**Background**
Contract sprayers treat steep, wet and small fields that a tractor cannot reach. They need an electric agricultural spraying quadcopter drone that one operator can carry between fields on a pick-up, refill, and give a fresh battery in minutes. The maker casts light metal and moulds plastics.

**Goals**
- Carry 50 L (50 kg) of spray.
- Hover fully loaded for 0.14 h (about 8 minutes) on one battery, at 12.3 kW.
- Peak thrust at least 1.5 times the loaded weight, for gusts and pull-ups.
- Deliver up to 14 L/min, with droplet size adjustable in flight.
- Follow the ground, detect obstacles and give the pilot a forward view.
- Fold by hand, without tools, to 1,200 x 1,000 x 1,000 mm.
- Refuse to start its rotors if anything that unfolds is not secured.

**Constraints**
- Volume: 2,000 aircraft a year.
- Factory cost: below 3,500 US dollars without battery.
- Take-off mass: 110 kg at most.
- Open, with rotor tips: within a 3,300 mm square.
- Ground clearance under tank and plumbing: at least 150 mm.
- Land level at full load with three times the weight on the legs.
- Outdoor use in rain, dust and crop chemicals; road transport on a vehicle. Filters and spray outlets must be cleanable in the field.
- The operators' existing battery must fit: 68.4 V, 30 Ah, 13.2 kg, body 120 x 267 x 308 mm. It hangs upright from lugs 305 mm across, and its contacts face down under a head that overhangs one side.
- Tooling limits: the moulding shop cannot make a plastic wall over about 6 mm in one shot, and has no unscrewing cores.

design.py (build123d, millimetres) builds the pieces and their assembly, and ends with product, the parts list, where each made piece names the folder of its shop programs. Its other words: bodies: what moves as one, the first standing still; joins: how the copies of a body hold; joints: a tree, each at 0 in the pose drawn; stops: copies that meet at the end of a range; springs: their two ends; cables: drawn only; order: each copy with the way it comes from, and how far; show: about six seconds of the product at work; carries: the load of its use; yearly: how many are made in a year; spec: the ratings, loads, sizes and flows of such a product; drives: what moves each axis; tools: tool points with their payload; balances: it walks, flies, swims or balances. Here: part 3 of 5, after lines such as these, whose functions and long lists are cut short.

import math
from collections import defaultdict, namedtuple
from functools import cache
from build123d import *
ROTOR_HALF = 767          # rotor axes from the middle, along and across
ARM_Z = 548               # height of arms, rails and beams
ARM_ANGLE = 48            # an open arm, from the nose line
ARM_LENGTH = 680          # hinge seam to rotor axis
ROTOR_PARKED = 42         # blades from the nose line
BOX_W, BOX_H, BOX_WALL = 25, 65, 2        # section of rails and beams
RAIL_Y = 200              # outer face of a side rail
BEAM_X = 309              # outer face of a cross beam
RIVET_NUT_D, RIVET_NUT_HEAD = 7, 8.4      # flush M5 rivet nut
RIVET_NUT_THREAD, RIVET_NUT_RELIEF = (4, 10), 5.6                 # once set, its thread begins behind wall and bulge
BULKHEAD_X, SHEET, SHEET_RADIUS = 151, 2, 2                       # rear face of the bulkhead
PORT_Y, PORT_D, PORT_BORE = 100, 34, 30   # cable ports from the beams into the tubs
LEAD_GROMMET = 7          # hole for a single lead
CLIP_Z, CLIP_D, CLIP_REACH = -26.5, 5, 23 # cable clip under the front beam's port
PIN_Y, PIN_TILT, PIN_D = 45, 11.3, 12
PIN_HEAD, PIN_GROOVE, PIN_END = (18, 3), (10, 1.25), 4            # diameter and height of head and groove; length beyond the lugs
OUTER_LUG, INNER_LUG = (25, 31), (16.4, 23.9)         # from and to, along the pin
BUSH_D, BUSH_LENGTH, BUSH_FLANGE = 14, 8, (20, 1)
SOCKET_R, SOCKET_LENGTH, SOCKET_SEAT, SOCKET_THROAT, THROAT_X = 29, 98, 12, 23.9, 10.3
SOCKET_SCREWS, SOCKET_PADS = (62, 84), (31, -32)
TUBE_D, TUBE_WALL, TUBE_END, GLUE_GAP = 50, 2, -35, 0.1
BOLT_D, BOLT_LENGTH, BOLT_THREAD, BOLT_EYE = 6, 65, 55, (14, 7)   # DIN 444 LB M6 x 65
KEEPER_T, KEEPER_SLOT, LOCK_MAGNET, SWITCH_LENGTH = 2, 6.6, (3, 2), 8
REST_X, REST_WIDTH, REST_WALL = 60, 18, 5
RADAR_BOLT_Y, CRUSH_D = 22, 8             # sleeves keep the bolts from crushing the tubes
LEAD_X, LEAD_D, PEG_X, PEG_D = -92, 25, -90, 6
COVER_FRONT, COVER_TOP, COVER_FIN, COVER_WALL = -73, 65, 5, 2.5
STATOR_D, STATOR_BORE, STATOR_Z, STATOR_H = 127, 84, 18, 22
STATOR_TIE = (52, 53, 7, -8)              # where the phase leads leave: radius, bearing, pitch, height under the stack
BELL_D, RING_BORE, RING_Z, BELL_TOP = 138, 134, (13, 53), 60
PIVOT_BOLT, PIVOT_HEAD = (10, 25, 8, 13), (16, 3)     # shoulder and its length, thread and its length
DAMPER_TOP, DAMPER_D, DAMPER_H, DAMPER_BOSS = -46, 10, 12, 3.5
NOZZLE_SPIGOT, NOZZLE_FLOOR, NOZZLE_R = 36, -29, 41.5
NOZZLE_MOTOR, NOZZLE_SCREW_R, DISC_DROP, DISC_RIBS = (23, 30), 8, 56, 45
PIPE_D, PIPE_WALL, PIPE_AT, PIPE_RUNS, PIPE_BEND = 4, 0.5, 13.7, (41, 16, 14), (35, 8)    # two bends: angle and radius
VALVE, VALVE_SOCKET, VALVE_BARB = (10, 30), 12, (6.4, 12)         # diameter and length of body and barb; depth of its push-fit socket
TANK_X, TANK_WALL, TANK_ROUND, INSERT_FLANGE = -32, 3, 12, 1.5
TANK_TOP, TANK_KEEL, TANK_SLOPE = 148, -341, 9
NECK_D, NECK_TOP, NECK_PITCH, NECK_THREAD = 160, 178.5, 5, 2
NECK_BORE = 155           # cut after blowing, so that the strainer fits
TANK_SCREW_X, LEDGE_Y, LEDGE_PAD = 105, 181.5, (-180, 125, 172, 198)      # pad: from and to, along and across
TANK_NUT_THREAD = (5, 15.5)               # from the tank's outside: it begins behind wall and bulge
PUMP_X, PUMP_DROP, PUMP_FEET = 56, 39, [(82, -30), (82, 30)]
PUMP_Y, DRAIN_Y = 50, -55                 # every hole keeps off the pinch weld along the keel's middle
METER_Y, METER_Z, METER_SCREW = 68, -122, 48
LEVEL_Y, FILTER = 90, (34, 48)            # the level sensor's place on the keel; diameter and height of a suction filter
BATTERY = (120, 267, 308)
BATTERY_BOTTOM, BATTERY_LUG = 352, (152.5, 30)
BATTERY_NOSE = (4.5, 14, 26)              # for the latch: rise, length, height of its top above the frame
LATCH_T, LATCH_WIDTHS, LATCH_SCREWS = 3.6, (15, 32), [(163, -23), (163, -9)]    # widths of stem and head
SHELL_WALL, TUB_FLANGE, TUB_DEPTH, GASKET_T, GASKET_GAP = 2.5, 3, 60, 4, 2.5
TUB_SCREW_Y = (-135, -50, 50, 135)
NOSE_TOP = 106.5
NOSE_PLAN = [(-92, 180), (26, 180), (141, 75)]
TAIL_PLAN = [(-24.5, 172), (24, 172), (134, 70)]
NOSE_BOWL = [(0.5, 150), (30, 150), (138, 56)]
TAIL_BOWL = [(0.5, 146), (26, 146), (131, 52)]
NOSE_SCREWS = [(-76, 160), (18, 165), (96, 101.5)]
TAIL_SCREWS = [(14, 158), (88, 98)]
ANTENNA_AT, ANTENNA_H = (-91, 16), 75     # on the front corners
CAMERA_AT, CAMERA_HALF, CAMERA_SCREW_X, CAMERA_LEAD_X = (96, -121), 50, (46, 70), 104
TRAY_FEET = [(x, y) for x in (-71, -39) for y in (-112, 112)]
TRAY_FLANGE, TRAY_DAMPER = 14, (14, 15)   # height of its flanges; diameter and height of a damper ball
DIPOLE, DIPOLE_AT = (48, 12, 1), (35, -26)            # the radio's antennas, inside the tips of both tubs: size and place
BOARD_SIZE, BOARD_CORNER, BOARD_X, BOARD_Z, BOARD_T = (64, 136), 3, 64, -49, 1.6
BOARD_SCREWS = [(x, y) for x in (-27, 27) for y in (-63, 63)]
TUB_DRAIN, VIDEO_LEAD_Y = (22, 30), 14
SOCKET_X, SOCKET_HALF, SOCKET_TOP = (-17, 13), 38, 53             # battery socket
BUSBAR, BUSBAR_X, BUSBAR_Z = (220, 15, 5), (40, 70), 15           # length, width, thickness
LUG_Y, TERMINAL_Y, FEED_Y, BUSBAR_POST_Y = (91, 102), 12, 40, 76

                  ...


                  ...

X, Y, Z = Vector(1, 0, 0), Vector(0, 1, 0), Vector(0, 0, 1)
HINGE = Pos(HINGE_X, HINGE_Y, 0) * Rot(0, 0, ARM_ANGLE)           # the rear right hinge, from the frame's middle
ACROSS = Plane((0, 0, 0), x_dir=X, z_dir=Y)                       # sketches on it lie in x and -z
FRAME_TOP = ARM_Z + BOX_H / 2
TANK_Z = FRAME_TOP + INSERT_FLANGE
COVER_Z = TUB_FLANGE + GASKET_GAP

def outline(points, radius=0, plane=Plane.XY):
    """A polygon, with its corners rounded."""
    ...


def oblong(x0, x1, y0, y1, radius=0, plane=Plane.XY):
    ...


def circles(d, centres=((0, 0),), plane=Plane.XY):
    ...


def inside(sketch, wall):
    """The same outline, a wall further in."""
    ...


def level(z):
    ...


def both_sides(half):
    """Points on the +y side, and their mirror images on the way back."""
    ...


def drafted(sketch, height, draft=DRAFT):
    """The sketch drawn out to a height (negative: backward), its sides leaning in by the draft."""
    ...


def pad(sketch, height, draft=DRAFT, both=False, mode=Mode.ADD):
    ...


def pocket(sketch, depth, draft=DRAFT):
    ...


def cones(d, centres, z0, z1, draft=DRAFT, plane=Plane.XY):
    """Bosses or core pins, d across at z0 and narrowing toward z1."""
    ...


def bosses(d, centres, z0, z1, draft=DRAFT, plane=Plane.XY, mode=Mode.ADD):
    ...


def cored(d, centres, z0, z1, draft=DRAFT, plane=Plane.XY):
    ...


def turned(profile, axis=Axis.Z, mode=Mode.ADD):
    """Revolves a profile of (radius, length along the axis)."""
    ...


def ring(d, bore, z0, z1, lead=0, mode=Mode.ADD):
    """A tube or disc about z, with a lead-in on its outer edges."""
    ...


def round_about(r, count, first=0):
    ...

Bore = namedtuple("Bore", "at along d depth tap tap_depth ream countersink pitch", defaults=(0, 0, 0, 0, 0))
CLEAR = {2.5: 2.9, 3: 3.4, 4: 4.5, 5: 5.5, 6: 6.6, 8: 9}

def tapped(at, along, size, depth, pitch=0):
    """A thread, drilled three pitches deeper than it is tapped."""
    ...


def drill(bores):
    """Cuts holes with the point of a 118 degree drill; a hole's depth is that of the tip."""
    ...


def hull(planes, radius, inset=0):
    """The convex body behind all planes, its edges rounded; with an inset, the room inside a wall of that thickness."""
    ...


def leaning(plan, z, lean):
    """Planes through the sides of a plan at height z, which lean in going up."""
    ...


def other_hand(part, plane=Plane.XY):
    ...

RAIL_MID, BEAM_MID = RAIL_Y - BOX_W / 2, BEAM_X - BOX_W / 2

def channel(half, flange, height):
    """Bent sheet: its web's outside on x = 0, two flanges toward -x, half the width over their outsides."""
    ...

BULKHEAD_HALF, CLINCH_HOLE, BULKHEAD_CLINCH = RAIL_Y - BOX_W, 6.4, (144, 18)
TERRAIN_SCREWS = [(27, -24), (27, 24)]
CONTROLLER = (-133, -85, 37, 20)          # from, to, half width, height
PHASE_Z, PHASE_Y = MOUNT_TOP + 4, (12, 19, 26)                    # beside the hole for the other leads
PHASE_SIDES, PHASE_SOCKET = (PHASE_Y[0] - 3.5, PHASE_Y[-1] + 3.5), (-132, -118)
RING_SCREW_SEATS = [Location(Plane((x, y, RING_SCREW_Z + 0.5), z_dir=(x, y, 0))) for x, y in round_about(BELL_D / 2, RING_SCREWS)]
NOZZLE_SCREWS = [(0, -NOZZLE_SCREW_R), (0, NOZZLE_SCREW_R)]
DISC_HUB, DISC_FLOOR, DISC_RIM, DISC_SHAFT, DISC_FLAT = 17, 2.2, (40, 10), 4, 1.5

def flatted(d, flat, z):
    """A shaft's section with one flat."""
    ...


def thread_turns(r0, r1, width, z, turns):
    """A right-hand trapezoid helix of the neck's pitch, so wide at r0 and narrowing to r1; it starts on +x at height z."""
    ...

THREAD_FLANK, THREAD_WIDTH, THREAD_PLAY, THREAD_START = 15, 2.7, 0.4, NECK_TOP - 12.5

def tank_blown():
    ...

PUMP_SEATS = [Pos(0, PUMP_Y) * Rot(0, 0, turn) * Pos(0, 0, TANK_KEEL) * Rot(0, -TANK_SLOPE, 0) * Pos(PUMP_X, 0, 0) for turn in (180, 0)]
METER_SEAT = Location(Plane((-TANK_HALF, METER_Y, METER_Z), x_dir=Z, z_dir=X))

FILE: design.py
DRAIN_SEAT, LEVEL_SEAT = Pos(0, DRAIN_Y, TANK_KEEL + 2), Pos(0, LEVEL_Y, TANK_KEEL + 2)
LEDGE_SEATS = [Pos(x - TANK_X, y, 0) for x in (-TANK_SCREW_X, TANK_SCREW_X) for y in (-LEDGE_Y, LEDGE_Y)]
PUMP_INSERTS = [seat * Pos(x, y) for seat in PUMP_SEATS for x, y in PUMP_FEET]
METER_INSERTS = [METER_SEAT * Pos(0, y) for y in (-METER_SCREW, METER_SCREW)]
INSERT_HEAD, INLET_D, INLET_HOLE = 13, 16, 22


def tank_bores():
    seats = [(s, RIVET_NUT_D) for s in LEDGE_SEATS + PUMP_INSERTS + METER_INSERTS] + [(s, INLET_HOLE) for s in (*PUMP_SEATS, DRAIN_SEAT, LEVEL_SEAT)]
    return [Bore(seat.position, Plane(seat).z_dir, d, TANK_WALL + 2 + 0.3 * d) for seat, d in seats]


@cache
def make_tank():
    with BuildPart() as tank:
        add(tank_blown())
        cored(NECK_BORE, [(0, 0)], NECK_TOP + 1, TANK_TOP - 5, 0)
        drill(tank_bores())
    return tank.part


LEDGE_PAD_HOLES = [(-TANK_SCREW_X, LEDGE_Y), (TANK_SCREW_X, LEDGE_Y)]


@cache
def make_ledge_pad():
    """Lies on the right rail or, turned over, on the left, and spreads the tank's weight along its ledge."""
    with BuildPart() as strip:
        extrude(oblong(*LEDGE_PAD, 3), INSERT_FLANGE)
        with Locations(*LEDGE_PAD_HOLES):
            Hole(INSERT_HEAD / 2 + 0.5)
    return strip.part


CAP_D, CAP_H, CAP_WALL, STRAINER_FLANGE = 178, 24, 3, 2
CAP_GASKET, CAP_GASKET_GAP = 3, 2.1       # free and squeezed; one lies on each side of the strainer's flange
CAP_INSIDE = NECK_TOP + STRAINER_FLANGE + 2 * CAP_GASKET_GAP      # height of the cap's ceiling on the tank
VENT_D, CAP_SEAL = 12, (NECK_D + 2 * THREAD_PLAY + 0.1, NECK_D - 8.4)
CAP_BORE, CAP_SKIRT, CAP_RELIEF = NECK_D / 2 + THREAD_PLAY, CAP_WALL - CAP_H, (-10.5, -2.5)
CAP_GROOVE = THREAD_START - CAP_INSIDE + 0.2 - 1.25 * NECK_PITCH          # height of the groove's middle on +x


@cache
def cap_moulding():
    """Its ceiling lies on z = 0."""
    r = CAP_BORE + NECK_THREAD
    with BuildPart() as cap:
        turned([(VENT_D / 2, 0), (CAP_BORE, 0), (CAP_BORE, CAP_RELIEF[1]), (CAP_BORE + 0.2, CAP_SKIRT), (r + 3, CAP_SKIRT), (r + 2.7, -1), (r - 1, CAP_WALL), (VENT_D / 2, CAP_WALL)])
        grip = Solid.make_loft([Wire.make_polygon([(r + 1, -w, z), (out, -w, z), (out, w, z), (r + 1, w, z)]) for out, w, z in ((CAP_D / 2 + 1, 1.6, CAP_SKIRT), (CAP_D / 2 + 0.5, 1.4, -12), (r + 2, 1.2, -0.5))], ruled=True)
        with PolarLocations(0, 24):
            add(grip)
    return cap.part


@cache
def make_tank_cap():
    with BuildPart() as cap:
        add(cap_moulding())
        # Relief and thread are cut after moulding, not formed by an unscrewing core
        ring(2 * (CAP_BORE + NECK_THREAD) + 1, 0, *CAP_RELIEF, mode=Mode.SUBTRACT)
        for turn in thread_turns(CAP_BORE - 0.5, CAP_BORE + NECK_THREAD, THREAD_WIDTH + 0.3, CAP_GROOVE, 3.5):
            add(turn, mode=Mode.SUBTRACT)
    return cap.part


@cache
def make_cap_gasket():
    with BuildPart() as gasket:
        ring(*CAP_SEAL, 0, CAP_GASKET)
    return gasket.part


STRAINER_DEPTH, STRAINER_R = 70, 74.5


@cache
def strainer_skin():
    with BuildPart() as skin:
        turned([(0, STRAINER_FLANGE), (NECK_D / 2 - 0.6, STRAINER_FLANGE), (NECK_D / 2 - 0.5, 0), (STRAINER_R + 1.5, 0), (STRAINER_R - 5, -STRAINER_DEPTH), (0, -STRAINER_DEPTH)])
    return skin.part


@cache
def make_strainer():
    """A basket in the neck, with a slotted floor."""
    with BuildPart() as strainer:
        add(strainer_skin())
        cored(2 * STRAINER_R - 0.6, [(0, 0)], STRAINER_FLANGE + 1, 2 - STRAINER_DEPTH, 5.3)
        slots = []
        for k in range(-10, 11):
            half = math.sqrt((STRAINER_R - 11) ** 2 - (6 * k) ** 2)
            slots += [drafted(oblong(6 * k - 1, 6 * k + 1, side * 1.5, side * half, plane=level(2.5 - STRAINER_DEPTH)), -3, 3)[0] for side in (-1, 1)]
        add(slots, mode=Mode.SUBTRACT)
    return strainer.part


# ---------------------------------------------------------------- Nose and tail

COVER_ROUND = 5


@cache
def nose_skin(inset):
    """A faceted base with a narrower crown, both sloping to the nose."""
    (_, wide), (knee, _), (tip, _) = NOSE_PLAN
    floor, walls = [Plane((0, 0, -20), z_dir=-Z)], leaning(both_sides(NOSE_PLAN), COVER_Z, 2)
    base = [Plane((0, 0, 74), z_dir=Z), Plane((knee + 2, 0, 74), z_dir=(44, 0, 106))]
    crown = [Plane((0, 0, NOSE_TOP), z_dir=Z), Plane((knee + 10, 0, NOSE_TOP), z_dir=(54, 0, 97)), Plane((tip - 1, 0, 20), z_dir=(34, 0, 7)), walls[-1]]
    for side in (-1, 1):
        base += [Plane((0, side * wide, 35), z_dir=(0, side * 33, 30)), Plane((knee + 16, side * (wide - 14), 35), z_dir=(34, side * 25, 38))]
        crown += [Plane((0, side * 138, 74), z_dir=(0, side * 20, 9)), Plane((0, side * 130, 93), z_dir=(0, side * 13, 45)),
                  Plane((knee, side * 138, 74), z_dir=(22, side * 20, 17)), Plane((knee, side * 130, 93), z_dir=(27, side * 15, 45))]
    with BuildPart() as skin:
        add(hull(floor + walls + base, COVER_ROUND, inset))
        add(hull(floor + crown + [wall.offset(-0.6) for wall in walls], COVER_ROUND, inset))
        split(bisect_by=level(COVER_Z), keep=Keep.TOP)
    return skin.part


@cache
def tail_skin(inset):
    """A low wedge, with a ridge behind the battery's head."""
    (_, wide), (knee, _), _ = TAIL_PLAN
    floor, walls = [Plane((0, 0, -20), z_dir=-Z)], leaning(both_sides(TAIL_PLAN), COVER_Z, 2)
    base = [Plane((0, 0, SOCKET_TOP), z_dir=Z), Plane((knee + 10, 0, SOCKET_TOP), z_dir=(20, 0, 100))]
    ridge = [Plane((knee - 3, 0, SOCKET_TOP), z_dir=(-12, 0, 3)), Plane((knee, 0, 66), z_dir=(29, 0, 108)), Plane((0, 0, 65), z_dir=Z)]
    for side in (-1, 1):
        base += [Plane((0, side * wide, 42), z_dir=(0, side * 10, 28))]
        ridge += [Plane((knee, side * 80, SOCKET_TOP), z_dir=(8, side * 20, 24))]
    with BuildPart() as skin:
        add(hull(floor + walls + base, COVER_ROUND, inset))
        add(hull(floor + ridge + [wall.offset(-0.6) for wall in walls], COVER_ROUND, inset))
        split(bisect_by=level(COVER_Z), keep=Keep.TOP)
    return skin.part


def shell_cover(skin, screws):
    """The skin hollowed, with a post for each threaded insert, cored up to the roof."""
    add(skin(0))
    add(skin(SHELL_WALL), mode=Mode.SUBTRACT)
    with BuildPart() as posts:
        bosses(10, both_sides(screws), 70, TUB_FLANGE, 0.5)
        add(skin(1).fuse(*cones(11, both_sides(screws), 0, COVER_Z + 0.5, 0)), mode=Mode.INTERSECT)
    add(posts.part)
    cored(5, both_sides(screws), TUB_FLANGE - 1, TUB_FLANGE + 9, 0)
    for x, y in both_sides(screws):
        roof = max(point.Z for point, _ in skin(0).find_intersection_points(Axis((x, y, 0), Z)))
        cored(4.8, [(x, y)], TUB_FLANGE + 8, roof - 6, 0.5)


@cache
def make_nose_cover():
    with BuildPart() as cover:
        shell_cover(nose_skin, NOSE_SCREWS)
    return cover.part


@cache
def make_tail_cover():
    with BuildPart() as cover:
        shell_cover(tail_skin, TAIL_SCREWS)
        pocket(oblong(SOCKET_X[0] - 0.8, SOCKET_X[1] + 0.8, -SOCKET_HALF - 0.8, SOCKET_HALF + 0.8, 3, level(SOCKET_TOP - SHELL_WALL - 3)), SHELL_WALL + 4, 3)
    return cover.part


def rim_plan(plan, z):
    return outline(both_sides(plan), COVER_ROUND, level(z))


@cache
def tub_skin(end, inset):
    """The bowl that hangs in front of a beam."""
    with BuildPart() as skin:
        plan = outline(both_sides({"nose": NOSE_BOWL, "tail": TAIL_BOWL}[end]), 12, level(TUB_FLANGE))
        pad(inside(plan, inset) if inset else plan, inset - TUB_DEPTH - TUB_FLANGE, 1)
        fillet(skin.edges().group_by(Axis.Z)[0], 7 - inset)
    return skin.part


TUB_FLOOR = SHELL_WALL - TUB_DEPTH
BOARD_POSTS = [(BOARD_X + x, y) for x, y in BOARD_SCREWS]
TUB_SCREWS = [(-BOX_W / 2, y) for y in TUB_SCREW_Y]
CAMERA_SCREWS = [(x, y) for x in CAMERA_SCREW_X for y in (-30, 30)]
BUSBAR_POSTS = [(x, y) for x in BUSBAR_X for y in (-BUSBAR_POST_Y, BUSBAR_POST_Y)]


def shell_tub(end, plan, screws):
    """A bowl under a flange, which lies on the beam and carries gasket and cover."""
    pad(rim_plan(plan, TUB_FLANGE), -TUB_FLANGE, 2)
    add(tub_skin(end, 0))
    add(tub_skin(end, SHELL_WALL), mode=Mode.SUBTRACT)
    bosses(7, BOARD_POSTS, TUB_FLOOR - 1, BOARD_Z, 1)
    cored(2.4, BOARD_POSTS, BOARD_Z + 1, TUB_FLOOR - 0.8, 0.5)
    cored(5.7, TUB_SCREWS, TUB_FLANGE + 1, -1, 1)
    cored(4.7, both_sides(screws), TUB_FLANGE + 1, -1, 1)
    cored(VENT_D, [TUB_DRAIN], TUB_FLOOR + 1, -TUB_DEPTH - 1, 0)


def port_bores(ys):
    return [Bore(Vector(0, y, -BOX_H / 2), X, PORT_D, 6 + 0.3 * PORT_D) for y in ys]


NOSE_PORTS, TAIL_PORTS = (-PORT_Y, 0, PORT_Y), (-PORT_Y, PORT_Y)
TRAY_POST, TUB_RIB = 10, 30


@cache
def nose_tub_moulding():
    with BuildPart() as tub:
        shell_tub("nose", NOSE_PLAN, NOSE_SCREWS)
        bosses(8.5, TRAY_FEET, TUB_FLANGE - 1, TRAY_POST, 1)
        cored(4, TRAY_FEET, TRAY_POST + 1, TRAY_POST - 7.5, 0)
        # A rib keeps the flange's overhanging edge up against the gasket
        back, wide = NOSE_PLAN[0]
        pad(oblong(back + 2.5, back + 5, 10 - wide, wide - 10, plane=level(1)), -TUB_RIB - 1, 0.6)
        bosses(8, CAMERA_SCREWS, TUB_FLOOR - 1, TUB_FLOOR + 5.5, 1)
        cored(2.9, CAMERA_SCREWS, TUB_FLOOR + 6.5, -TUB_DEPTH - 1, 0.5)
        cored(LEAD_GROMMET, [(CAMERA_LEAD_X, 0), (CAMERA_LEAD_X, VIDEO_LEAD_Y)], TUB_FLOOR + 1, -TUB_DEPTH - 1, 0)
    return tub.part


@cache
def tail_tub_moulding():
    with BuildPart() as tub:
        shell_tub("tail", TAIL_PLAN, TAIL_SCREWS)
        bosses(9, BUSBAR_POSTS, TUB_FLOOR - 1, BUSBAR_Z, 0.5)
        cored(2.9, BUSBAR_POSTS, BUSBAR_Z + 1, BUSBAR_Z - 15, 0.5)
        add(busbar_post_cores(), mode=Mode.SUBTRACT)
    return tub.part

def busbar_post_cores():
    return cones(5, BUSBAR_POSTS, -TUB_DEPTH - 1, BUSBAR_Z - 18, 0.5)


@cache
def make_nose_tub():
    with BuildPart() as tub:
        add(nose_tub_moulding())
        drill(port_bores(NOSE_PORTS))
    return tub.part


@cache
def make_tail_tub():
    with BuildPart() as tub:
        add(tail_tub_moulding())
        drill(port_bores(TAIL_PORTS))
    return tub.part


GASKET_W, GASKET_CORNER = 6, 8


def rim_gasket(plan):
    with BuildPart() as gasket:
        extrude(outline(both_sides(plan), GASKET_CORNER), GASKET_T)
        extrude(inside(outline(both_sides(plan), GASKET_CORNER), GASKET_W), GASKET_T, mode=Mode.SUBTRACT)
    return gasket.part


@cache
def make_nose_gasket():
    return rim_gasket(NOSE_PLAN)


@cache
def make_tail_gasket():
    return rim_gasket(TAIL_PLAN)


TRAY_HALF, TRAY_LENGTH, MODULE_X = 29, 244, -55
MODULES = {"Positioning receiver": -74, "Flight controller": 0, "Radio": 74}
MODULE_SCREWS = [(-18, -22), (18, 22)]
TRAY_HOLES = TRAY_FEET + [(MODULE_X + x, at + y) for at in MODULES.values() for x, y in MODULE_SCREWS]


@cache
def make_avionics_tray():
    """A channel, whose own first mode lies near 300 Hz; with its modules it floats on four soft dampers at 14 Hz, a third of the lowest blade pass"""
    with BuildPart() as tray:
        add(channel(TRAY_HALF, TRAY_FLANGE, TRAY_LENGTH).moved(Location(Plane((MODULE_X, 0, SHEET), x_dir=Z, z_dir=Y))))
        extrude(circles(CLEAR[3], TRAY_HOLES), SHEET, mode=Mode.SUBTRACT)
    return tray.part


# The camera hangs between two cheeks; their outline is given along the aircraft and downward from the tub
CAMERA_CHEEK = [(38, 0), (78, 0), (78, 8), (66, 22), (66, 40), (76, 50), (104, 52), (104, 70), (62, 66), (43, 46), (38, 20)]


@cache
def make_camera_bracket():
    """Its web lies under z = 0."""
    half = CAMERA_HALF + SHEET
    with BuildPart() as bracket:
        with BuildSketch(Plane.YZ):
            add(oblong(-half, half, -90, 0, SHEET_RADIUS + SHEET))
            add(oblong(SHEET - half, half - SHEET, -90, -SHEET, SHEET_RADIUS), mode=Mode.SUBTRACT)
        extrude(amount=120)
        extrude(camera_cheek(ACROSS), half, both=True, mode=Mode.INTERSECT)
        extrude(circles(CLEAR[4], [CAMERA_PIVOT], ACROSS), half, both=True, mode=Mode.SUBTRACT)
        extrude(circles(4, CAMERA_SCREWS), -SHEET, mode=Mode.SUBTRACT)
    return bracket.part


CAMERA_PIVOT = (CAMERA_AT[0], -CAMERA_AT[1] - TUB_DEPTH)


def camera_cheek(plane):
    with BuildSketch(plane) as cheek:
        add(outline(CAMERA_CHEEK))
        fillet(cheek.vertices().filter_by_position(Axis.Y, 5, 90), 7)
    return cheek.sketch


BUSBAR_HOLES = [(0, s * y) for s in (-1, 1) for y in (TERMINAL_Y, BUSBAR_POST_Y)]


def busbar_bores():
    return [tapped((0, s * y, BUSBAR[2]), -Z, 5, BUSBAR[2] + 1.6) for s in (-1, 1) for y in (*LUG_Y, FEED_Y)]


@cache
def busbar_blank():
    length, width, thick = BUSBAR
    with BuildPart() as bar:
        extrude(oblong(-width / 2, width / 2, -length / 2, length / 2, 3), thick)
        with Locations(*BUSBAR_HOLES):
            Hole(CLEAR[4] / 2)
    return bar.part


@cache
def make_busbar():
    with BuildPart() as bar:
        add(busbar_blank())
        drill(busbar_bores())
    return bar.part


def bare_board():
    with BuildPart() as board:
        extrude(oblong(-BOARD_SIZE[0] / 2, BOARD_SIZE[0] / 2, -BOARD_SIZE[1] / 2, BOARD_SIZE[1] / 2, BOARD_CORNER), BOARD_T)
        with Locations(*BOARD_SCREWS):
            Hole(1.6)
    return board.part


@cache
def make_main_board():
    return bare_board()


@cache
def make_power_board():
    return bare_board()


# ---------------------------------------------------------------- Standard parts and bought units

# Head diameter, height and key size
HEADS = {"ISO7380": {2.5: (4.7, 1.5, 1.5), 3: (5.7, 1.65, 2), 4: (7.6, 2.2, 2.5), 5: (9.5, 2.75, 3)}, "ISO4762": {5: (8.5, 5, 4), 6: (10, 6, 5)},
         "ISO10642": {3: (6.72, 1.86, 2)}, "TAPPING": {2.9: (5.5, 2.4, 2), 3.5: (6.6, 2.9, 2.5)}}
SCREWS = {"Frame screw, thread lock": ("ISO7380", 5, 10), "Mounting screw, thread lock": ("ISO7380", 5, 12), "Socket screw, nylon patch": ("ISO7380", 5, 16),
          "Rest screw, thread lock": ("ISO7380", 5, 16), "Pump screw, thread lock": ("ISO7380", 5, 20),
          "Tub screw, nylon patch": ("ISO7380", 5, 12), "Tank bolt, thread lock": ("ISO4762", 5, 80), "Plug bolt": ("ISO7380", 5, 35), "Leg bolt": ("ISO7380", 5, 40), "Radar bolt, thread lock": ("ISO7380", 5, 30),
          "Clamp screw, thread lock": ("ISO4762", 5, 20), "Hub screw, thread lock": ("ISO4762", 5, 12), "Motor bolt, thread lock": ("ISO4762", 6, 20),
          "Tube screw, thread lock": ("ISO7380", 5, 8), "Ring screw, thread lock": ("ISO10642", 3, 8), "Controller screw, thread lock": ("ISO7380", 3, 12),
          "Small screw, thread lock": ("ISO7380", 3, 8), "Nozzle screw, thread lock": ("ISO7380", 2.5, 8), "Cover screw, nylon patch": ("ISO7380", 4, 10),
          "Lug screw, nylon patch": ("ISO7380", 5, 8), "Guide screw, thread lock": ("ISO7380", 5, 8),
          "Pod screw": ("TAPPING", 2.9, 13), "Board screw": ("TAPPING", 2.9, 9.5), "Bracket screw": ("TAPPING", 3.5, 9.5), "Busbar screw": ("TAPPING", 3.5, 16)}


def hex_socket(across, top, depth):
    extrude(outline(round_about(across / 2 / cos(30), 6), plane=level(top)), -depth, mode=Mode.SUBTRACT)


@cache
def make_screw(name):
    kind, d, length = SCREWS[name]
    head, high, key = HEADS[kind][d]
    r, R = d / 2, head / 2
    tip = [(0.1 * d, -length), (r, 0.8 * d - length)] if kind == "TAPPING" else [(0.76 * r, -length), (r, 0.12 * d - length)]
    crown = {"ISO7380": [(r, 0), (R, 0), (R, 0.15 * high), (0.9 * R, 0.4 * high), (0.42 * R, high)], "ISO4762": [(r, 0), (R, 0), (R, 0.9 * high), (0.9 * R, high)],
             "ISO10642": [(r, -high), (R, 0)], "TAPPING": [(r, 0), (R, 0), (R, 0.58 * high), (0.67 * R, high)]}[kind]
    with BuildPart() as screw:
        turned([(0, -length), *tip, *crown, (0, crown[-1][1])])
        hex_socket(key, crown[-1][1], 0.5 * high)
    return screw.part


@cache
def make_nut(d, across, high, collar=0):
    with BuildPart() as nut:
        extrude(outline(round_about(across / 2 / cos(30), 6)), high)
        if collar:
            bosses(0.94 * across, [(0, 0)], high, high + collar, 20)
        Hole(d / 2)
    return nut.part


@cache
def make_ring(d, bore, z0, z1, lead=0):
    """Washers, bearing rings, inserts, pins and seals."""
    with BuildPart() as part:
        ring(d, bore, z0, z1, lead)
    return part.part


@cache
def make_round(*profile):
    """Bushes, grommets and other plain bought parts, from their half section."""
    with BuildPart() as part:
        turned(profile)
    return part.part


def make_rivet_nut():
    r, head, plain, (start, end) = RIVET_NUT_D / 2, RIVET_NUT_HEAD / 2, RIVET_NUT_RELIEF / 2, RIVET_NUT_THREAD
    return make_round((plain, 0), (head, 0), (r, r - head), (r, -end), (2.5, -end), (2.5, -start), (plain, -start))


def make_clinch_nut():
    return make_round((2.5, -0.9), (CLINCH_HOLE / 2, -0.9), (CLINCH_HOLE / 2, 0), (4.35, 0), (4.35, 2), (2.5, 2))


def make_tank_nut():
    """Closed at its inner end and sealed under its head, so that the tank stays tight."""
    r, head, plain, (start, end) = RIVET_NUT_D / 2, INSERT_HEAD / 2, RIVET_NUT_RELIEF / 2, TANK_NUT_THREAD
    return make_round((plain, -INSERT_FLANGE), (head, -INSERT_FLANGE), (head, 0), (r, 0), (r, end + 1), (r - 1, end + 2), (0, end + 2), (0, end), (2.5, end), (2.5, start), (plain, start))


def make_hinge_bush():
    (flange, high), r, bore, end = BUSH_FLANGE, BUSH_D / 2, PIN_D / 2 + 0.02, -BUSH_LENGTH
    return make_round((bore, high), (flange / 2, high), (flange / 2, 0), (r, 0), (r, end + 0.5), (r - 0.4, end), (bore, end))


PIN_GRIP = 2 * OUTER_LUG[1] + 0.2         # from under the pin's head to its groove


def make_hinge_pin():
    (head, high), (groove, wide), r, end = PIN_HEAD, PIN_GROOVE, PIN_D / 2 - 0.005, -PIN_GRIP - PIN_END
    return make_round((0, high), (head / 2 - 0.6, high), (head / 2, high - 0.6), (head / 2, 0), (r, 0), (r, -PIN_GRIP), (groove / 2, -PIN_GRIP), (groove / 2, -PIN_GRIP - wide),
                      (r, -PIN_GRIP - wide), (r, end + 0.8), (r - 0.8, end), (0, end))


@cache
def make_pin_clip():
    with BuildPart() as clip:
        ring(20, PIN_GROOVE[0], 0, 1.2)
        extrude(outline([(0, -4), (11, -4.6), (11, 4.6), (0, 4)]), 1.2, mode=Mode.SUBTRACT)
    return clip.part


@cache
def make_lock_bolt():
    """Its eye about z, its shank along x."""
    (eye, thick), r = BOLT_EYE, BOLT_D / 2
    with BuildPart() as bolt:
        ring(eye, 0, -thick / 2, thick / 2, 0.5)
        turned([(0, 0), (r, 0), (r, BOLT_LENGTH - 0.6), (r - 0.6, BOLT_LENGTH), (0, BOLT_LENGTH)], Axis.X)
        cored(BOLT_D + 0.04, [(0, 0)], -thick, thick, 0)
    return bolt.part


@cache
def make_lock_switch():
    """Screwed in until its slotted face is flush."""
    with BuildPart() as switch:
        ring(6, 0, -SWITCH_LENGTH, 0, 0.3)
        extrude(oblong(-0.5, 0.5, -3, 3), -1, mode=Mode.SUBTRACT)
    return switch.part


@cache
def make_pivot_bolt():
    (shoulder, length, size, long), (head, high) = PIVOT_BOLT, PIVOT_HEAD
    r, end = shoulder / 2 - 0.01, -length - long
    with BuildPart() as bolt:
        turned([(0, high), (head / 2 - 0.6, high), (head / 2, high - 0.6), (head / 2, 0), (r, 0), (r, 0.4 - length), (r - 0.4, -length), (size / 2, -length), (size / 2, end + 0.6), (size / 2 - 0.6, end), (0, end)])
        hex_socket(5, high, 4)
    return bolt.part


def make_damper():
    """A rubber bobbin below z = 0, with a stud above and a tapped hole below."""
    return make_round((0, 5), (1.5, 5), (1.5, 0), (DAMPER_D / 2, 0), (DAMPER_D / 2, -DAMPER_H), (1.5, -DAMPER_H), (1.5, 7 - DAMPER_H), (0, 7 - DAMPER_H))


@cache
def make_tray_damper():
    """A soft ball between two end plates, with a stud above and a tapped hole below; its hollow is not drawn"""
    d, high = TRAY_DAMPER
    with BuildPart() as damper:
        ring(DAMPER_D - 1, 0, -high, 0)
        with Locations((0, 0, -high / 2)):
            Sphere(d / 2)
        ring(3, 0, 0, 5)
        cored(3, [(0, 0)], -high, 7 - high, 0)
    return damper.part


def make_port_grommet():
    return make_round((PORT_BORE / 2, 1.5), (PORT_D / 2 + 2, 1.5), (PORT_D / 2 + 2, 0), (PORT_D / 2, 0), (PORT_D / 2, -6), (PORT_BORE / 2, -6))


def make_port_bung():
    """Closed-cell foam, slit to its middle, that closes round the leads; the slit is not drawn"""
    return make_ring(PORT_BORE + 0.6, 0, -2, 8, 1)


def make_grommet(bore, hole):
    return make_round((bore / 2, 1.5), (hole / 2 + 1.5, 1.5), (hole / 2 + 1.5, 0), (hole / 2, 0), (hole / 2, -4), (bore / 2, -4))


@cache
def make_cable_clip():
    """A slit, barbed foot, a stem along z, and a band round three leads."""
    with BuildPart() as clip:
        r, behind = CLIP_D / 2, -BOX_WALL - 0.05
        turned([(0, -7), (r - 0.8, -7), (r + 0.4, behind), (r - 0.05, behind), (r - 0.05, 0), (5, 0), (5, 1.5), (2, 2.5), (2, CLIP_REACH - 3), (0, CLIP_REACH - 3)])
        extrude(oblong(-1, 1, -4, 4), -7, mode=Mode.SUBTRACT)
        with BuildSketch(Plane.XZ):
            with Locations((2.5, CLIP_REACH)):
                RectangleRounded(19, 8, 3)
                RectangleRounded(16, 5, 1.5, mode=Mode.SUBTRACT)
        extrude(amount=2.5, both=True)
    return clip.part


def make_inlet_grommet():
    """A lip on each side of the tank's wall; the spigot that is pushed through it squeezes it against the hole."""
    bore, r, top = INLET_D / 2 - 0.3, INLET_HOLE / 2, TANK_WALL + 2
    return make_round((bore, -2), (r + 3, -2), (r + 3, 0), (r + 0.3, 0), (r + 0.3, TANK_WALL), (r + 1.5, TANK_WALL), (r + 1.5, TANK_WALL + 0.6), (r - 0.5, top), (bore, top))


def make_level_switch():
    return make_round((0, 28), (6, 28), (INLET_D / 2, 26), (INLET_D / 2, -2), (10, -2), (10, -4), (5, -6), (5, -14), (0, -14))


def make_drain_cock():
    """Its spout is turned to open it."""
    return make_round((4, 6), (INLET_D / 2 + 1, 6), (INLET_D / 2, 5), (INLET_D / 2, -2), (10, -2), (10, -4), (5, -6), (5, -14), (6.5, -15), (6.5, -39), (5, -43), (4, -43),
                      (4, -20), (0, -20), (0, -17), (4, -17))


@cache
def make_suction_filter():
    """A cage on a spigot, which plugs into a pump's inlet. The 0.3 mm mesh over its windows is not drawn"""
    r, high = FILTER[0] / 2, FILTER[1]
    with BuildPart() as cage:
        turned([(5, -8), (5.6, -8), (6.03, -7), (6.03, 0), (r, 0), (r, high), (0, high), (0, high - 1.5), (r - 1.5, high - 1.5), (r - 1.5, 1.5), (5, 1.5)])
        with PolarLocations(0, 6):
            add(Solid.make_box(6, 13, high - 4, Plane((r - 5, -6.5, 1.5))), mode=Mode.SUBTRACT)
    return cage.part


def make_vent():
    return make_round((1.5, -6), (VENT_D / 2 - 0.5, -6), (VENT_D / 2 + 0.6, -CAP_WALL), (VENT_D / 2 + 0.2, -CAP_WALL), (VENT_D / 2 + 0.2, 0), (11, 0), (10, 1.5), (1.5, 1.5))


def make_antenna():
    return make_round((0, -7), (4, -7), (4, 0), (11.5, 0), (11.5, 12), (11, 13), (11, ANTENNA_H - 2), (9, ANTENNA_H), (0, ANTENNA_H))


@cache
def make_arm_tube():
    with BuildPart() as tube:
        with BuildSketch(Plane.YZ.offset(TUBE_END)):
            Circle(TUBE_D / 2)
            Circle(TUBE_D / 2 - TUBE_WALL, mode=Mode.SUBTRACT)
        extrude(amount=SOCKET_SEAT - ARM_LENGTH - TUBE_END)
        extrude(circles(5.2, [(x - ARM_LENGTH, 0) for x in SOCKET_SCREWS], Plane.XZ), TUBE_D, both=True, mode=Mode.SUBTRACT)
        extrude(circles(LEAD_D, [(LEAD_X, 0)]), TUBE_D, mode=Mode.SUBTRACT)
        extrude(circles(PEG_D + 0.1, [(PEG_X, 0)]), -TUBE_D, mode=Mode.SUBTRACT)
    return tube.part


STATOR_TEETH, MAGNETS = 24, 28


@cache
def make_stator():
    """Lamination stack with its coils, and the tie from which its three flying leads leave."""
    with BuildPart() as stator:
        ring(STATOR_BORE + 12, STATOR_BORE, 0, STATOR_H)
        tooth = Solid.make_box(STATOR_D / 2 - STATOR_BORE / 2 - 4, 6, STATOR_H, Plane((STATOR_BORE / 2 + 3, -3, 0)))
        coil = Solid.make_box(12, 11, STATOR_H + 7, Plane((STATOR_BORE / 2 + 6.5, -5.5, -3.5)))
        shoe = Solid.make_cylinder(STATOR_D / 2, STATOR_H, Plane(Rot(0, 0, -6.3)), 12.6).cut(Solid.make_cylinder(STATOR_D / 2 - 2, STATOR_H))
        with PolarLocations(0, STATOR_TEETH):
            add(tooth.fuse(coil, shoe))
        r, bearing, pitch, foot = STATOR_TIE
        extrude(oblong(r - 4, r + 4, -pitch - 4, pitch + 4, 2, Plane(Rot(0, 0, bearing) * Pos(0, 0, -3))), foot + 3)
    return stator.part


@cache
def make_magnet_ring():
    with BuildPart() as rotor:
        ring(BELL_D, RING_BORE, *RING_Z)
        magnet = Solid.make_box(RING_BORE / 2 - STATOR_D / 2, 11.5, STATOR_H + 2, Plane((STATOR_D / 2 + 0.5, -5.75, STATOR_Z - 1)))
        with PolarLocations(0, MAGNETS):
            add(magnet)
        drill([Bore(seat.position, -Plane(seat).z_dir, CLEAR[3], 4, countersink=6.75) for seat in RING_SCREW_SEATS])
    return rotor.part


CONTROLLER_TOP = COVER_TOP - COVER_WALL
CONTROLLER_FOOT = CONTROLLER_TOP - CONTROLLER[3]
FUSE, FUSE_Y, CONTROLLER_TAP = (-124, -96, 12, 7), -23, (-138, -132)      # the holder's ends, width and height; the ends of the tap that feeds it


@cache
def make_motor_controller():
    """The phase leads' bullet plugs go into a block on its underside, while the cover is drawn back and stood on its front edge; the leads' loops allow that.
    Beside it a tap brings out the supply and the signal lead's fifth core for the nozzle."""
    x0, x1, half, high = CONTROLLER
    with BuildPart() as controller:
        extrude(oblong(x0 - 6, x1 + 6, 8 - half, half - 8, 3, level(CONTROLLER_TOP)), -high)
        extrude(oblong(x0 + 3, x1 - 3, -half - 2, half + 2, 3, level(CONTROLLER_TOP)), -high)
        extrude(oblong(*PHASE_SOCKET, *PHASE_SIDES, plane=level(CONTROLLER_TOP - high)), PHASE_Z - 3.6 - CONTROLLER_TOP + high)
        cored(6, [(y, PHASE_Z) for y in PHASE_Y], PHASE_SOCKET[1], PHASE_SOCKET[0] + 2, 0, Plane.YZ)
        extrude(oblong(*CONTROLLER_TAP, FUSE_Y - 4, FUSE_Y + 4, plane=level(CONTROLLER_FOOT)), -FUSE[3])
    return controller.part


@cache
def make_nozzle_fuse():
    x0, x1, wide, high = FUSE
    with BuildPart() as holder:
        extrude(oblong(x0, x1, FUSE_Y - wide / 2, FUSE_Y + wide / 2, 2, level(CONTROLLER_FOOT)), -high)
    return holder.part


def make_valve():
    """The end of its barb's shoulder is z = 0. Its body unscrews for cleaning; poppet, spring and collet are not drawn"""
    (d, long), (barb, tip), seat = VALVE, VALVE_BARB, VALVE_SOCKET - VALVE[1]
    return make_round((PIPE_D / 2 - 0.03, -long), (d / 2 - 0.5, -long), (d / 2, 0.5 - long), (d / 2, 0), (barb / 2, 0), (barb / 2, tip - 1), (barb / 2 - 0.5, tip), (barb / 2 - 1, tip),
                      (barb / 2 - 1, seat + 2), (PIPE_D / 2 - PIPE_WALL, seat), (PIPE_D / 2 - 0.03, seat))


NOZZLE_SHAFT_END = DISC_FLOOR + 1 - DISC_DROP - NOZZLE_FLOOR


@cache
def make_nozzle_motor():
    with BuildPart() as case:
        ring(NOZZLE_MOTOR[0], 0, 0, NOZZLE_MOTOR[1], 0.5)
        cored(DISC_SHAFT + 0.06, [(0, 0)], 0, NOZZLE_MOTOR[1] - 2, 0)
        cored(11, [(0, 0)], 7, NOZZLE_MOTOR[1] - 5, 0)
        cored(2.5, NOZZLE_SCREWS, 0, 6, 0)
    return case.part


@cache
def make_nozzle_motor_shaft():
    with BuildPart() as shaft:
        ring(DISC_SHAFT, 0, NOZZLE_SHAFT_END + DISC_HUB - 2, NOZZLE_MOTOR[1] - 2.2)
        ring(10.6, 0, 7.1, NOZZLE_MOTOR[1] - 5.1)
        extrude(flatted(DISC_SHAFT, DISC_FLAT, NOZZLE_SHAFT_END), DISC_HUB - 2)
        cored(2.5, [(0, 0)], NOZZLE_SHAFT_END, NOZZLE_SHAFT_END + 6.5, 0)
    return shaft.part


PUMP_AXIS = Axis((0, 0, -PUMP_DROP), X)
PUMP_OUTLET, PUMP_PLUG = (15, 46, 17 - PUMP_DROP), (104, 26, 8 - PUMP_DROP)


@cache
def make_rear_pump():
    """A square head, screwed together, with its inlet up into the tank; then a sealed motor under a foot, with a slot down each side."""
    with BuildPart() as pump:
        extrude(oblong(-31, 31, -PUMP_DROP - 33, -PUMP_DROP + 33, 9, Plane.YZ.offset(-13)), 35)
        chamfer(pump.edges().group_by(Axis.X)[0], 3)
        turned([(0, 22), (30, 22), (30, 33), (26, 34), (22, 62), (22, 111), (20, 113), (0, 113)], PUMP_AXIS)
        extrude(oblong(-9, 22, -22, 22, 3, level(-2)), -20)
        extrude(oblong(40, 100, -38, 38, 6, level(-INSERT_FLANGE)), -4)
        extrude(oblong(34, 112, -22, 22, 2, level(-5)), 5 - PUMP_DROP)
        for side in (-1, 1):
            extrude(oblong(58, 100, 18, 28, 4.5, ACROSS.offset(side * 22)), -side * 2.5, mode=Mode.SUBTRACT)
            heads = [(0, PUMP_DROP - 18), (0, PUMP_DROP + 18)]
            cored(9, heads, side * 31, side * 28, 0, ACROSS)
            bosses(6.5, heads, side * 28, side * 30.5, 15, ACROSS)
        extrude(oblong(PUMP_PLUG[0] - 3, PUMP_PLUG[0] + 6, 10, PUMP_PLUG[1], 2, level(PUMP_PLUG[2] - 6)), 12)
        bosses(INLET_D, [(0, 0)], -10, 8, 0)
        bosses(10, [(PUMP_OUTLET[0], -PUMP_OUTLET[2])], 0, PUMP_OUTLET[1], 0, ACROSS)
        turned([(0, -7), (10, -7), (10, 8), (27, 8), (27, 22), (11, 22), (11, 80), (3.03, 80), (3.03, 90), (0, 90)], PUMP_AXIS, Mode.SUBTRACT)
        cored(12, [(0, 0)], -PUMP_DROP, 8, 0)
        cored(7.5, [(PUMP_OUTLET[0], -PUMP_OUTLET[2])], 0, PUMP_OUTLET[1], 0, ACROSS)
        cored(CLEAR[5], PUMP_FEET, 0, -6, 0)
    return pump.part


@cache
def make_front_pump():
    return other_hand(make_rear_pump(), Plane.XZ)


@cache
def make_impeller():
    """Along z, with the magnet that the motor drags round."""
    with BuildPart() as impeller:
        turned([(0, 18), (25, 18), (25, 21.8), (10.7, 21.8), (10.7, 79.9), (3, 79.9), (3, 89.8), (0, 89.8)])
        with PolarLocations(0, 6):
            add(Solid.make_box(17, 2, 10, Plane((7.5, -1, 8.5))))
    return impeller.part


METER_HALF, METER_INLETS, METER_OUTLETS, METER_BARB = 40, ((-13, -11), (13, -11)), ((-24, -30), (-8, -30), (8, -30), (24, -30)), 12


@cache
def make_flow_meter():
    with BuildPart() as meter:
        extrude(oblong(-METER_HALF, METER_HALF, -38, 38, 5, level(-INSERT_FLANGE)), -44)
        extrude(oblong(-9, 9, -METER_SCREW - 8, METER_SCREW + 8, 4, level(-INSERT_FLANGE)), -4)
        bosses(10, METER_INLETS, 0, -METER_HALF - METER_BARB, 0, Plane.YZ)
        bosses(6.4, METER_OUTLETS, 0, METER_HALF + METER_BARB, 0, Plane.YZ)
        for y, _ in METER_INLETS:
            extrude(oblong(20, 30, math.copysign(4, y), math.copysign(32, y), plane=level(-6)), -29, mode=Mode.SUBTRACT)
        cored(7.5, METER_INLETS, 25, -METER_HALF - METER_BARB, 0, Plane.YZ)
        cored(4.4, METER_OUTLETS, 25, METER_HALF + METER_BARB, 0, Plane.YZ)
        cored(CLEAR[5], [(0, -METER_SCREW), (0, METER_SCREW)], 0, -6, 0)
    return meter.part


BATTERY_X = BULKHEAD_X + (BEAM_X - BOX_W - BULKHEAD_X) / 2
CONTACTS = [(sum(SOCKET_X) / 2, y) for y in (-18, 18)]


DATA_PINS = [(SOCKET_X[0] + 6, y) for y in (-7.5, -2.5, 2.5, 7.5)]


def contacts(x, z, play, mode):
    """Two power blades and four data pins. They stand on the aircraft's socket, so that the live contacts lie deep in the battery."""
    for at, y in CONTACTS:
        extrude(oblong(x + at - 1.5 - play, x + at + 1.5 + play, y - 11 - play, y + 11 + play, plane=level(z)), 16 + 20 * play, mode=mode)
    bosses(2 + 2 * play, [(x + at, y) for at, y in DATA_PINS], z, z + 10 + 20 * play, 0, mode=mode)


@cache
def make_battery():
    """Origin at the height of the frame's top; its head overhangs the socket."""
    long, wide, high = BATTERY
    bottom, (lug, lug_top), (rise, nose, nose_top) = BATTERY_BOTTOM - FRAME_TOP, BATTERY_LUG, BATTERY_NOSE
    top, beam = bottom + high, BEAM_X - BATTERY_X
    with BuildPart() as battery:
        side = [(-long / 2 + 6, bottom), (long / 2 - 6, bottom), (long / 2, bottom + 10), (long / 2, top - 14), (long / 2 - 18, top), (-long / 2 + 9, top), (-long / 2, top - 14), (-long / 2, bottom + 10)]
        extrude(outline(side, 3, Plane.XZ), wide / 2, both=True)
        extrude(outline(both_sides([(-long / 2, wide / 2 - 5), (-long / 2 + 5, wide / 2), (long / 2 - 5, wide / 2), (long / 2, wide / 2 - 5)]), plane=level(bottom)), high, mode=Mode.INTERSECT)
        for s in (-1, 1):
            # A lead-in at its foot, the flutes down its ends, and the seam and the slot of its lid
            extrude(outline([(s * (wide / 2 - 5), bottom), (s * wide / 2, bottom), (s * wide / 2, bottom + 10)], plane=Plane.YZ), long, both=True, mode=Mode.SUBTRACT)
            for x in (-36, -12, 12, 36):
                extrude(oblong(x - 4, x + 4, s * (wide / 2 - 1.5), s * wide, plane=level(bottom)), -bottom - BOX_H - 10, mode=Mode.SUBTRACT)
            extrude(oblong(-long, long, s * (wide / 2 - 1), s * wide, plane=level(top - 21)), 2, mode=Mode.SUBTRACT)
            extrude(oblong(-long / 2 + 16, long / 2 - 26, s * (wide / 2 - 1.5), s * wide, plane=level(top - 12)), 4, mode=Mode.SUBTRACT)
        # A bar handle over a well for the hand
        extrude(oblong(-46, 38, -65, 65, 10, level(top)), -64, mode=Mode.SUBTRACT)
        extrude(oblong(-16, 8, top - 14, top, 5, Plane.XZ), 66, both=True)
        # The lugs on which it hangs, and the nose for the latch
        extrude(oblong(-long / 2 + 2, long / 2 - 2, -lug, lug, 2, level(-0.06)), lug_top - 0.1)
        start = BULKHEAD_X + LATCH_WIDTHS[0] + 3 - BATTERY_X
        extrude(outline([(lug - 1, 0), (lug, 0), (lug + rise, nose_top - 8), (lug + rise, nose_top), (lug - 1, nose_top)], plane=Plane.YZ.offset(start)), nose)
        head = [(long / 2 - 10, SOCKET_TOP + 0.5), (beam + SOCKET_X[1] + 3, SOCKET_TOP + 0.5), (beam + SOCKET_X[1] + 3, top - 13), (beam + 1, top - 4), (long / 2 + 6, top - 13), (long / 2 - 10, top - 10)]
        extrude(outline(head, 2, Plane.XZ), SOCKET_HALF + 2, both=True)
        contacts(beam, SOCKET_TOP, 0.03, Mode.SUBTRACT)
    return battery.part


SOCKET_EAR, TERMINALS = 4, [(x, y) for x in BUSBAR_X for y in (-TERMINAL_Y, TERMINAL_Y)]
SOCKET_REBATE, SOCKET_BAND = 1, (2, 3)


def socket_band(rebate):
    """The section of the seal that lies round the socket's top, against the cover's window and under the battery's head."""
    out = SOCKET_BAND[0] - rebate
    with BuildSketch(level(SOCKET_TOP - SOCKET_BAND[1])) as band:
        add(oblong(SOCKET_X[0] - out, SOCKET_X[1] + out, -SOCKET_HALF - out, SOCKET_HALF + out, 2.2 + out))
        add(oblong(SOCKET_X[0] + rebate, SOCKET_X[1] - rebate, rebate - SOCKET_HALF, SOCKET_HALF - rebate, 2.2 - rebate), mode=Mode.SUBTRACT)
    return band.sketch


@cache
def make_battery_socket():
    with BuildPart() as socket:
        extrude(oblong(*SOCKET_X, -SOCKET_HALF, SOCKET_HALF, 2.2, level(TUB_FLANGE)), SOCKET_TOP - TUB_FLANGE)
        extrude(oblong(SOCKET_X[0] - 1.5, -3, TUB_SCREW_Y[1] - 7, TUB_SCREW_Y[2] + 7, 3, level(TUB_FLANGE)), SOCKET_EAR)
        extrude(oblong(0, BUSBAR_X[1] + 9, -TERMINAL_Y - 8, TERMINAL_Y + 8, 3, level(TUB_FLANGE)), BUSBAR_Z - TUB_FLANGE)
        cored(CLEAR[5], TUB_SCREWS[1:3], 0, 10, 0)
        cored(4, TERMINALS, TUB_FLANGE, BUSBAR_Z, 0)
        contacts(0, SOCKET_TOP, 0, Mode.ADD)
        extrude(socket_band(SOCKET_REBATE), SOCKET_BAND[1], mode=Mode.SUBTRACT)
    return socket.part


@cache
def make_socket_seal():
    with BuildPart() as seal:
        extrude(socket_band(SOCKET_REBATE + 0.05), SOCKET_BAND[1] + 1.1)
    return seal.part


LUG_T, LUG_REACH, LUG_BARREL = 1.5, -13, -21


@cache
def make_ring_lug(barrel):
    """Bent down beside the bar."""
    with BuildPart() as lug:
        extrude(oblong(-9.5, 5, -4.8, 4.8), LUG_T)
        extrude(oblong(-9.5, -8, -4, 4), -8)
        extrude(oblong(LUG_REACH, -8, -2, 2, plane=level(-6)), -2)
        bosses(barrel, [(LUG_REACH, 0)], -6, LUG_BARREL, 0)
        cored(5.3, [(0, 0)], -1, 3, 0)
    return lug.part


MODULE_H, MODULE_PLUG, MODULE_PITCH = 20, 28, 12


@cache
def make_module(plugs):
    """A sealed avionics box with a row of latching sockets on its side."""
    with BuildPart() as module:
        extrude(oblong(-23, 23, -28, 28, 4), MODULE_H)
        chamfer(module.edges().group_by(Axis.Z)[-1], 1.5)
        bosses(8, [(MODULE_PITCH * (k - (plugs - 1) / 2), MODULE_H / 2) for k in range(plugs)], 20, MODULE_PLUG, 0, Plane.YZ)
        cored(3, MODULE_SCREWS, 0, 8, 0)
    return module.part


@cache
def make_dipole():
    """A self-adhesive film along x, with the boss from which its coaxial lead leaves."""
    long, wide, thick = DIPOLE
    with BuildPart() as dipole:
        extrude(oblong(-long / 2, long / 2, -wide / 2, wide / 2, 2), thick)
        bosses(6, [(0, 0)], thick, 4, 0)
    return dipole.part


@cache
def make_camera():
    """A barrel along y, with its lens between two lamps."""
    with BuildPart() as camera:
        turned([(0, -CAMERA_HALF), (16, -CAMERA_HALF), (19, 3 - CAMERA_HALF), (19, CAMERA_HALF - 3), (16, CAMERA_HALF), (0, CAMERA_HALF)], Axis.Y)
        bosses(22, [(-30, 0), (0, 0), (30, 0)], 0, 21, 0, Plane.YZ)
        cored(17, [(-30, 0), (0, 0), (30, 0)], 21, 19.5, 20, Plane.YZ)
        for side in (-1, 1):
            cored(4, [(0, 0)], side * CAMERA_HALF, side * (CAMERA_HALF - 10), 0, ACROSS)
    return camera.part


@cache
def make_forward_radar():
    with BuildPart() as radar:
        extrude(outline([(8, -26), (4, -45), (-54, -53), (-52, -32)], 2, Plane.YZ), 42, both=True)
        bosses(11, [(-RADAR_BOLT_Y, 0), (RADAR_BOLT_Y, 0)], 0, -30, 0)
        cored(5, [(-RADAR_BOLT_Y, 0), (RADAR_BOLT_Y, 0)], 0, -11, 0)
    return radar.part


@cache
def make_terrain_radar():
    with BuildPart() as radar:
        extrude(oblong(8, 45, -35, 35, 4), -20)
        chamfer(radar.edges().group_by(Axis.Z)[0], 2)
        cored(4, TERRAIN_SCREWS, 0, -10, 0)
    return radar.part


# ---------------------------------------------------------------- Where each copy sits, and the order in which it gets there

PLACES, BODIES, JOINS = defaultdict(list), defaultdict(list, frame=[]), []
UP, DOWN = Location(), Rot(180, 0, 0)
MIDDLE = Pos(0, 0, ARM_Z)


def toward(spot, way=Z):
    return (spot * Pos(way)).position - spot.position


def facing(at, way):
    return Location(Plane(at, z_dir=way))


def spots(frame, points, z, turn=UP):
    return [frame * Pos(x, y, z) * turn for x, y in points]


def place(piece, spot, body):
    PLACES[piece].append(spot)
    BODIES[body].append(f"{piece}-{len(PLACES[piece])}")
    return BODIES[body][-1]


def join(copies, to, how):
    JOINS.extend([copy, to, how] for copy in ([copies] if isinstance(copies, str) else copies))


class Steps(list):
    """The order of one assembly or sub-assembly, whose copies belong to one body unless told otherwise."""

    def __init__(self, body="frame"):
        self.body = body

    def come(self, copies, way, travel, **more):
        self.append({"put": copies, **({"from": tuple(way), "travel": travel} if self and "along" not in more else {}), **more})

    def put(self, piece, where, way=Z, travel=45, body=None, **more):
        """Each copy comes from the given way, in its own axes; those that come the same way share a step."""
        ways, copies = defaultdict(list), []
        for spot in [where] if isinstance(where, Location) else where:
            copies.append(place(piece, spot, body or self.body))
            ways[tuple(round(v, 5) for v in toward(spot, way))].append(copies[-1])
        for direction, batch in ways.items():
            self.come(batch, direction, travel, **more)
        return copies[0] if isinstance(where, Location) else copies

    def unit(self, fixed, moving, body, way, travel):
        """Both parts of a bought unit, each as (piece, spot)."""
        pair = [place(*fixed, self.body), place(*moving, body)]
        self.come(pair, way, travel)
        return pair

    def group(self, name, steps, way, travel):
        self.append({"group": name, "steps": steps})
        self.come(["@" + name], way, travel)


def copies_of(steps):
    return [copy for step in steps for copy in (copies_of(step["steps"]) if "group" in step else step["put"]) if not copy.startswith("@")]


Arm = namedtuple("Arm", "name sx sy turn hand spin")
ARMS = [Arm("front left", -1, -1, Rot(0, 0, 180), "A", "CW"), Arm("front right", -1, 1, Rot(0, 180, 0), "B", "CCW"),
        Arm("rear left", 1, -1, Rot(180, 0, 0), "A", "CCW"), Arm("rear right", 1, 1, Rot(0, 0, 0), "B", "CW")]


def hinge_of(arm):
    return MIDDLE * arm.turn * HINGE


def pin_of(arm):
    return hinge_of(arm) * Pos(0, PIN_Y) * Rot(0, PIN_TILT if arm.hand == "A" else -PIN_TILT, 0)


def heading_of(arm):
    return math.degrees(math.atan2(arm.sy * sin(ARM_ANGLE), arm.sx * cos(ARM_ANGLE)))


def pod_of(arm):
    return MIDDLE * Pos(arm.sx * ROTOR_HALF, arm.sy * ROTOR_HALF) * Rot(0, 0, heading_of(arm))


def rest_of(arm):
    return MIDDLE * Location(Plane((-arm.sx * REST_X, arm.sy * RAIL_Y, 0), x_dir=arm.sy * Y, z_dir=-arm.sx * arm.sy * X))


def rotor_turn(arm):
    """From the arm's direction to the blades' line."""
    return -ROTOR_PARKED * arm.sx * arm.sy - heading_of(arm)


RAILS = {side: MIDDLE * Rot(0, 0, 90 - 90 * side) * Pos(0, RAIL_MID) for side in (-1, 1)}
BEAMS = {end: MIDDLE * Rot(0, 0, -90 * end) * Pos(0, BEAM_MID) for end in (-1, 1)}
NOSE, TAIL = (Rot(0, 0, turn) * Pos(BEAM_X, 0, FRAME_TOP) for turn in (180, 0))
TANK = Pos(TANK_X, 0, TANK_Z)
FRAME_SCREW, MOUNT_SCREW, SMALL_SCREW, TUB_SCREW = "Frame screw, thread lock", "Mounting screw, thread lock", "Small screw, thread lock", "Tub screw, nylon patch"
COVER_SCREW, PUMP_SCREW = "Cover screw, nylon patch", "Pump screw, thread lock"
NAMED = defaultdict(dict)                 # copies that joins, joints and drives refer to
order = Steps()
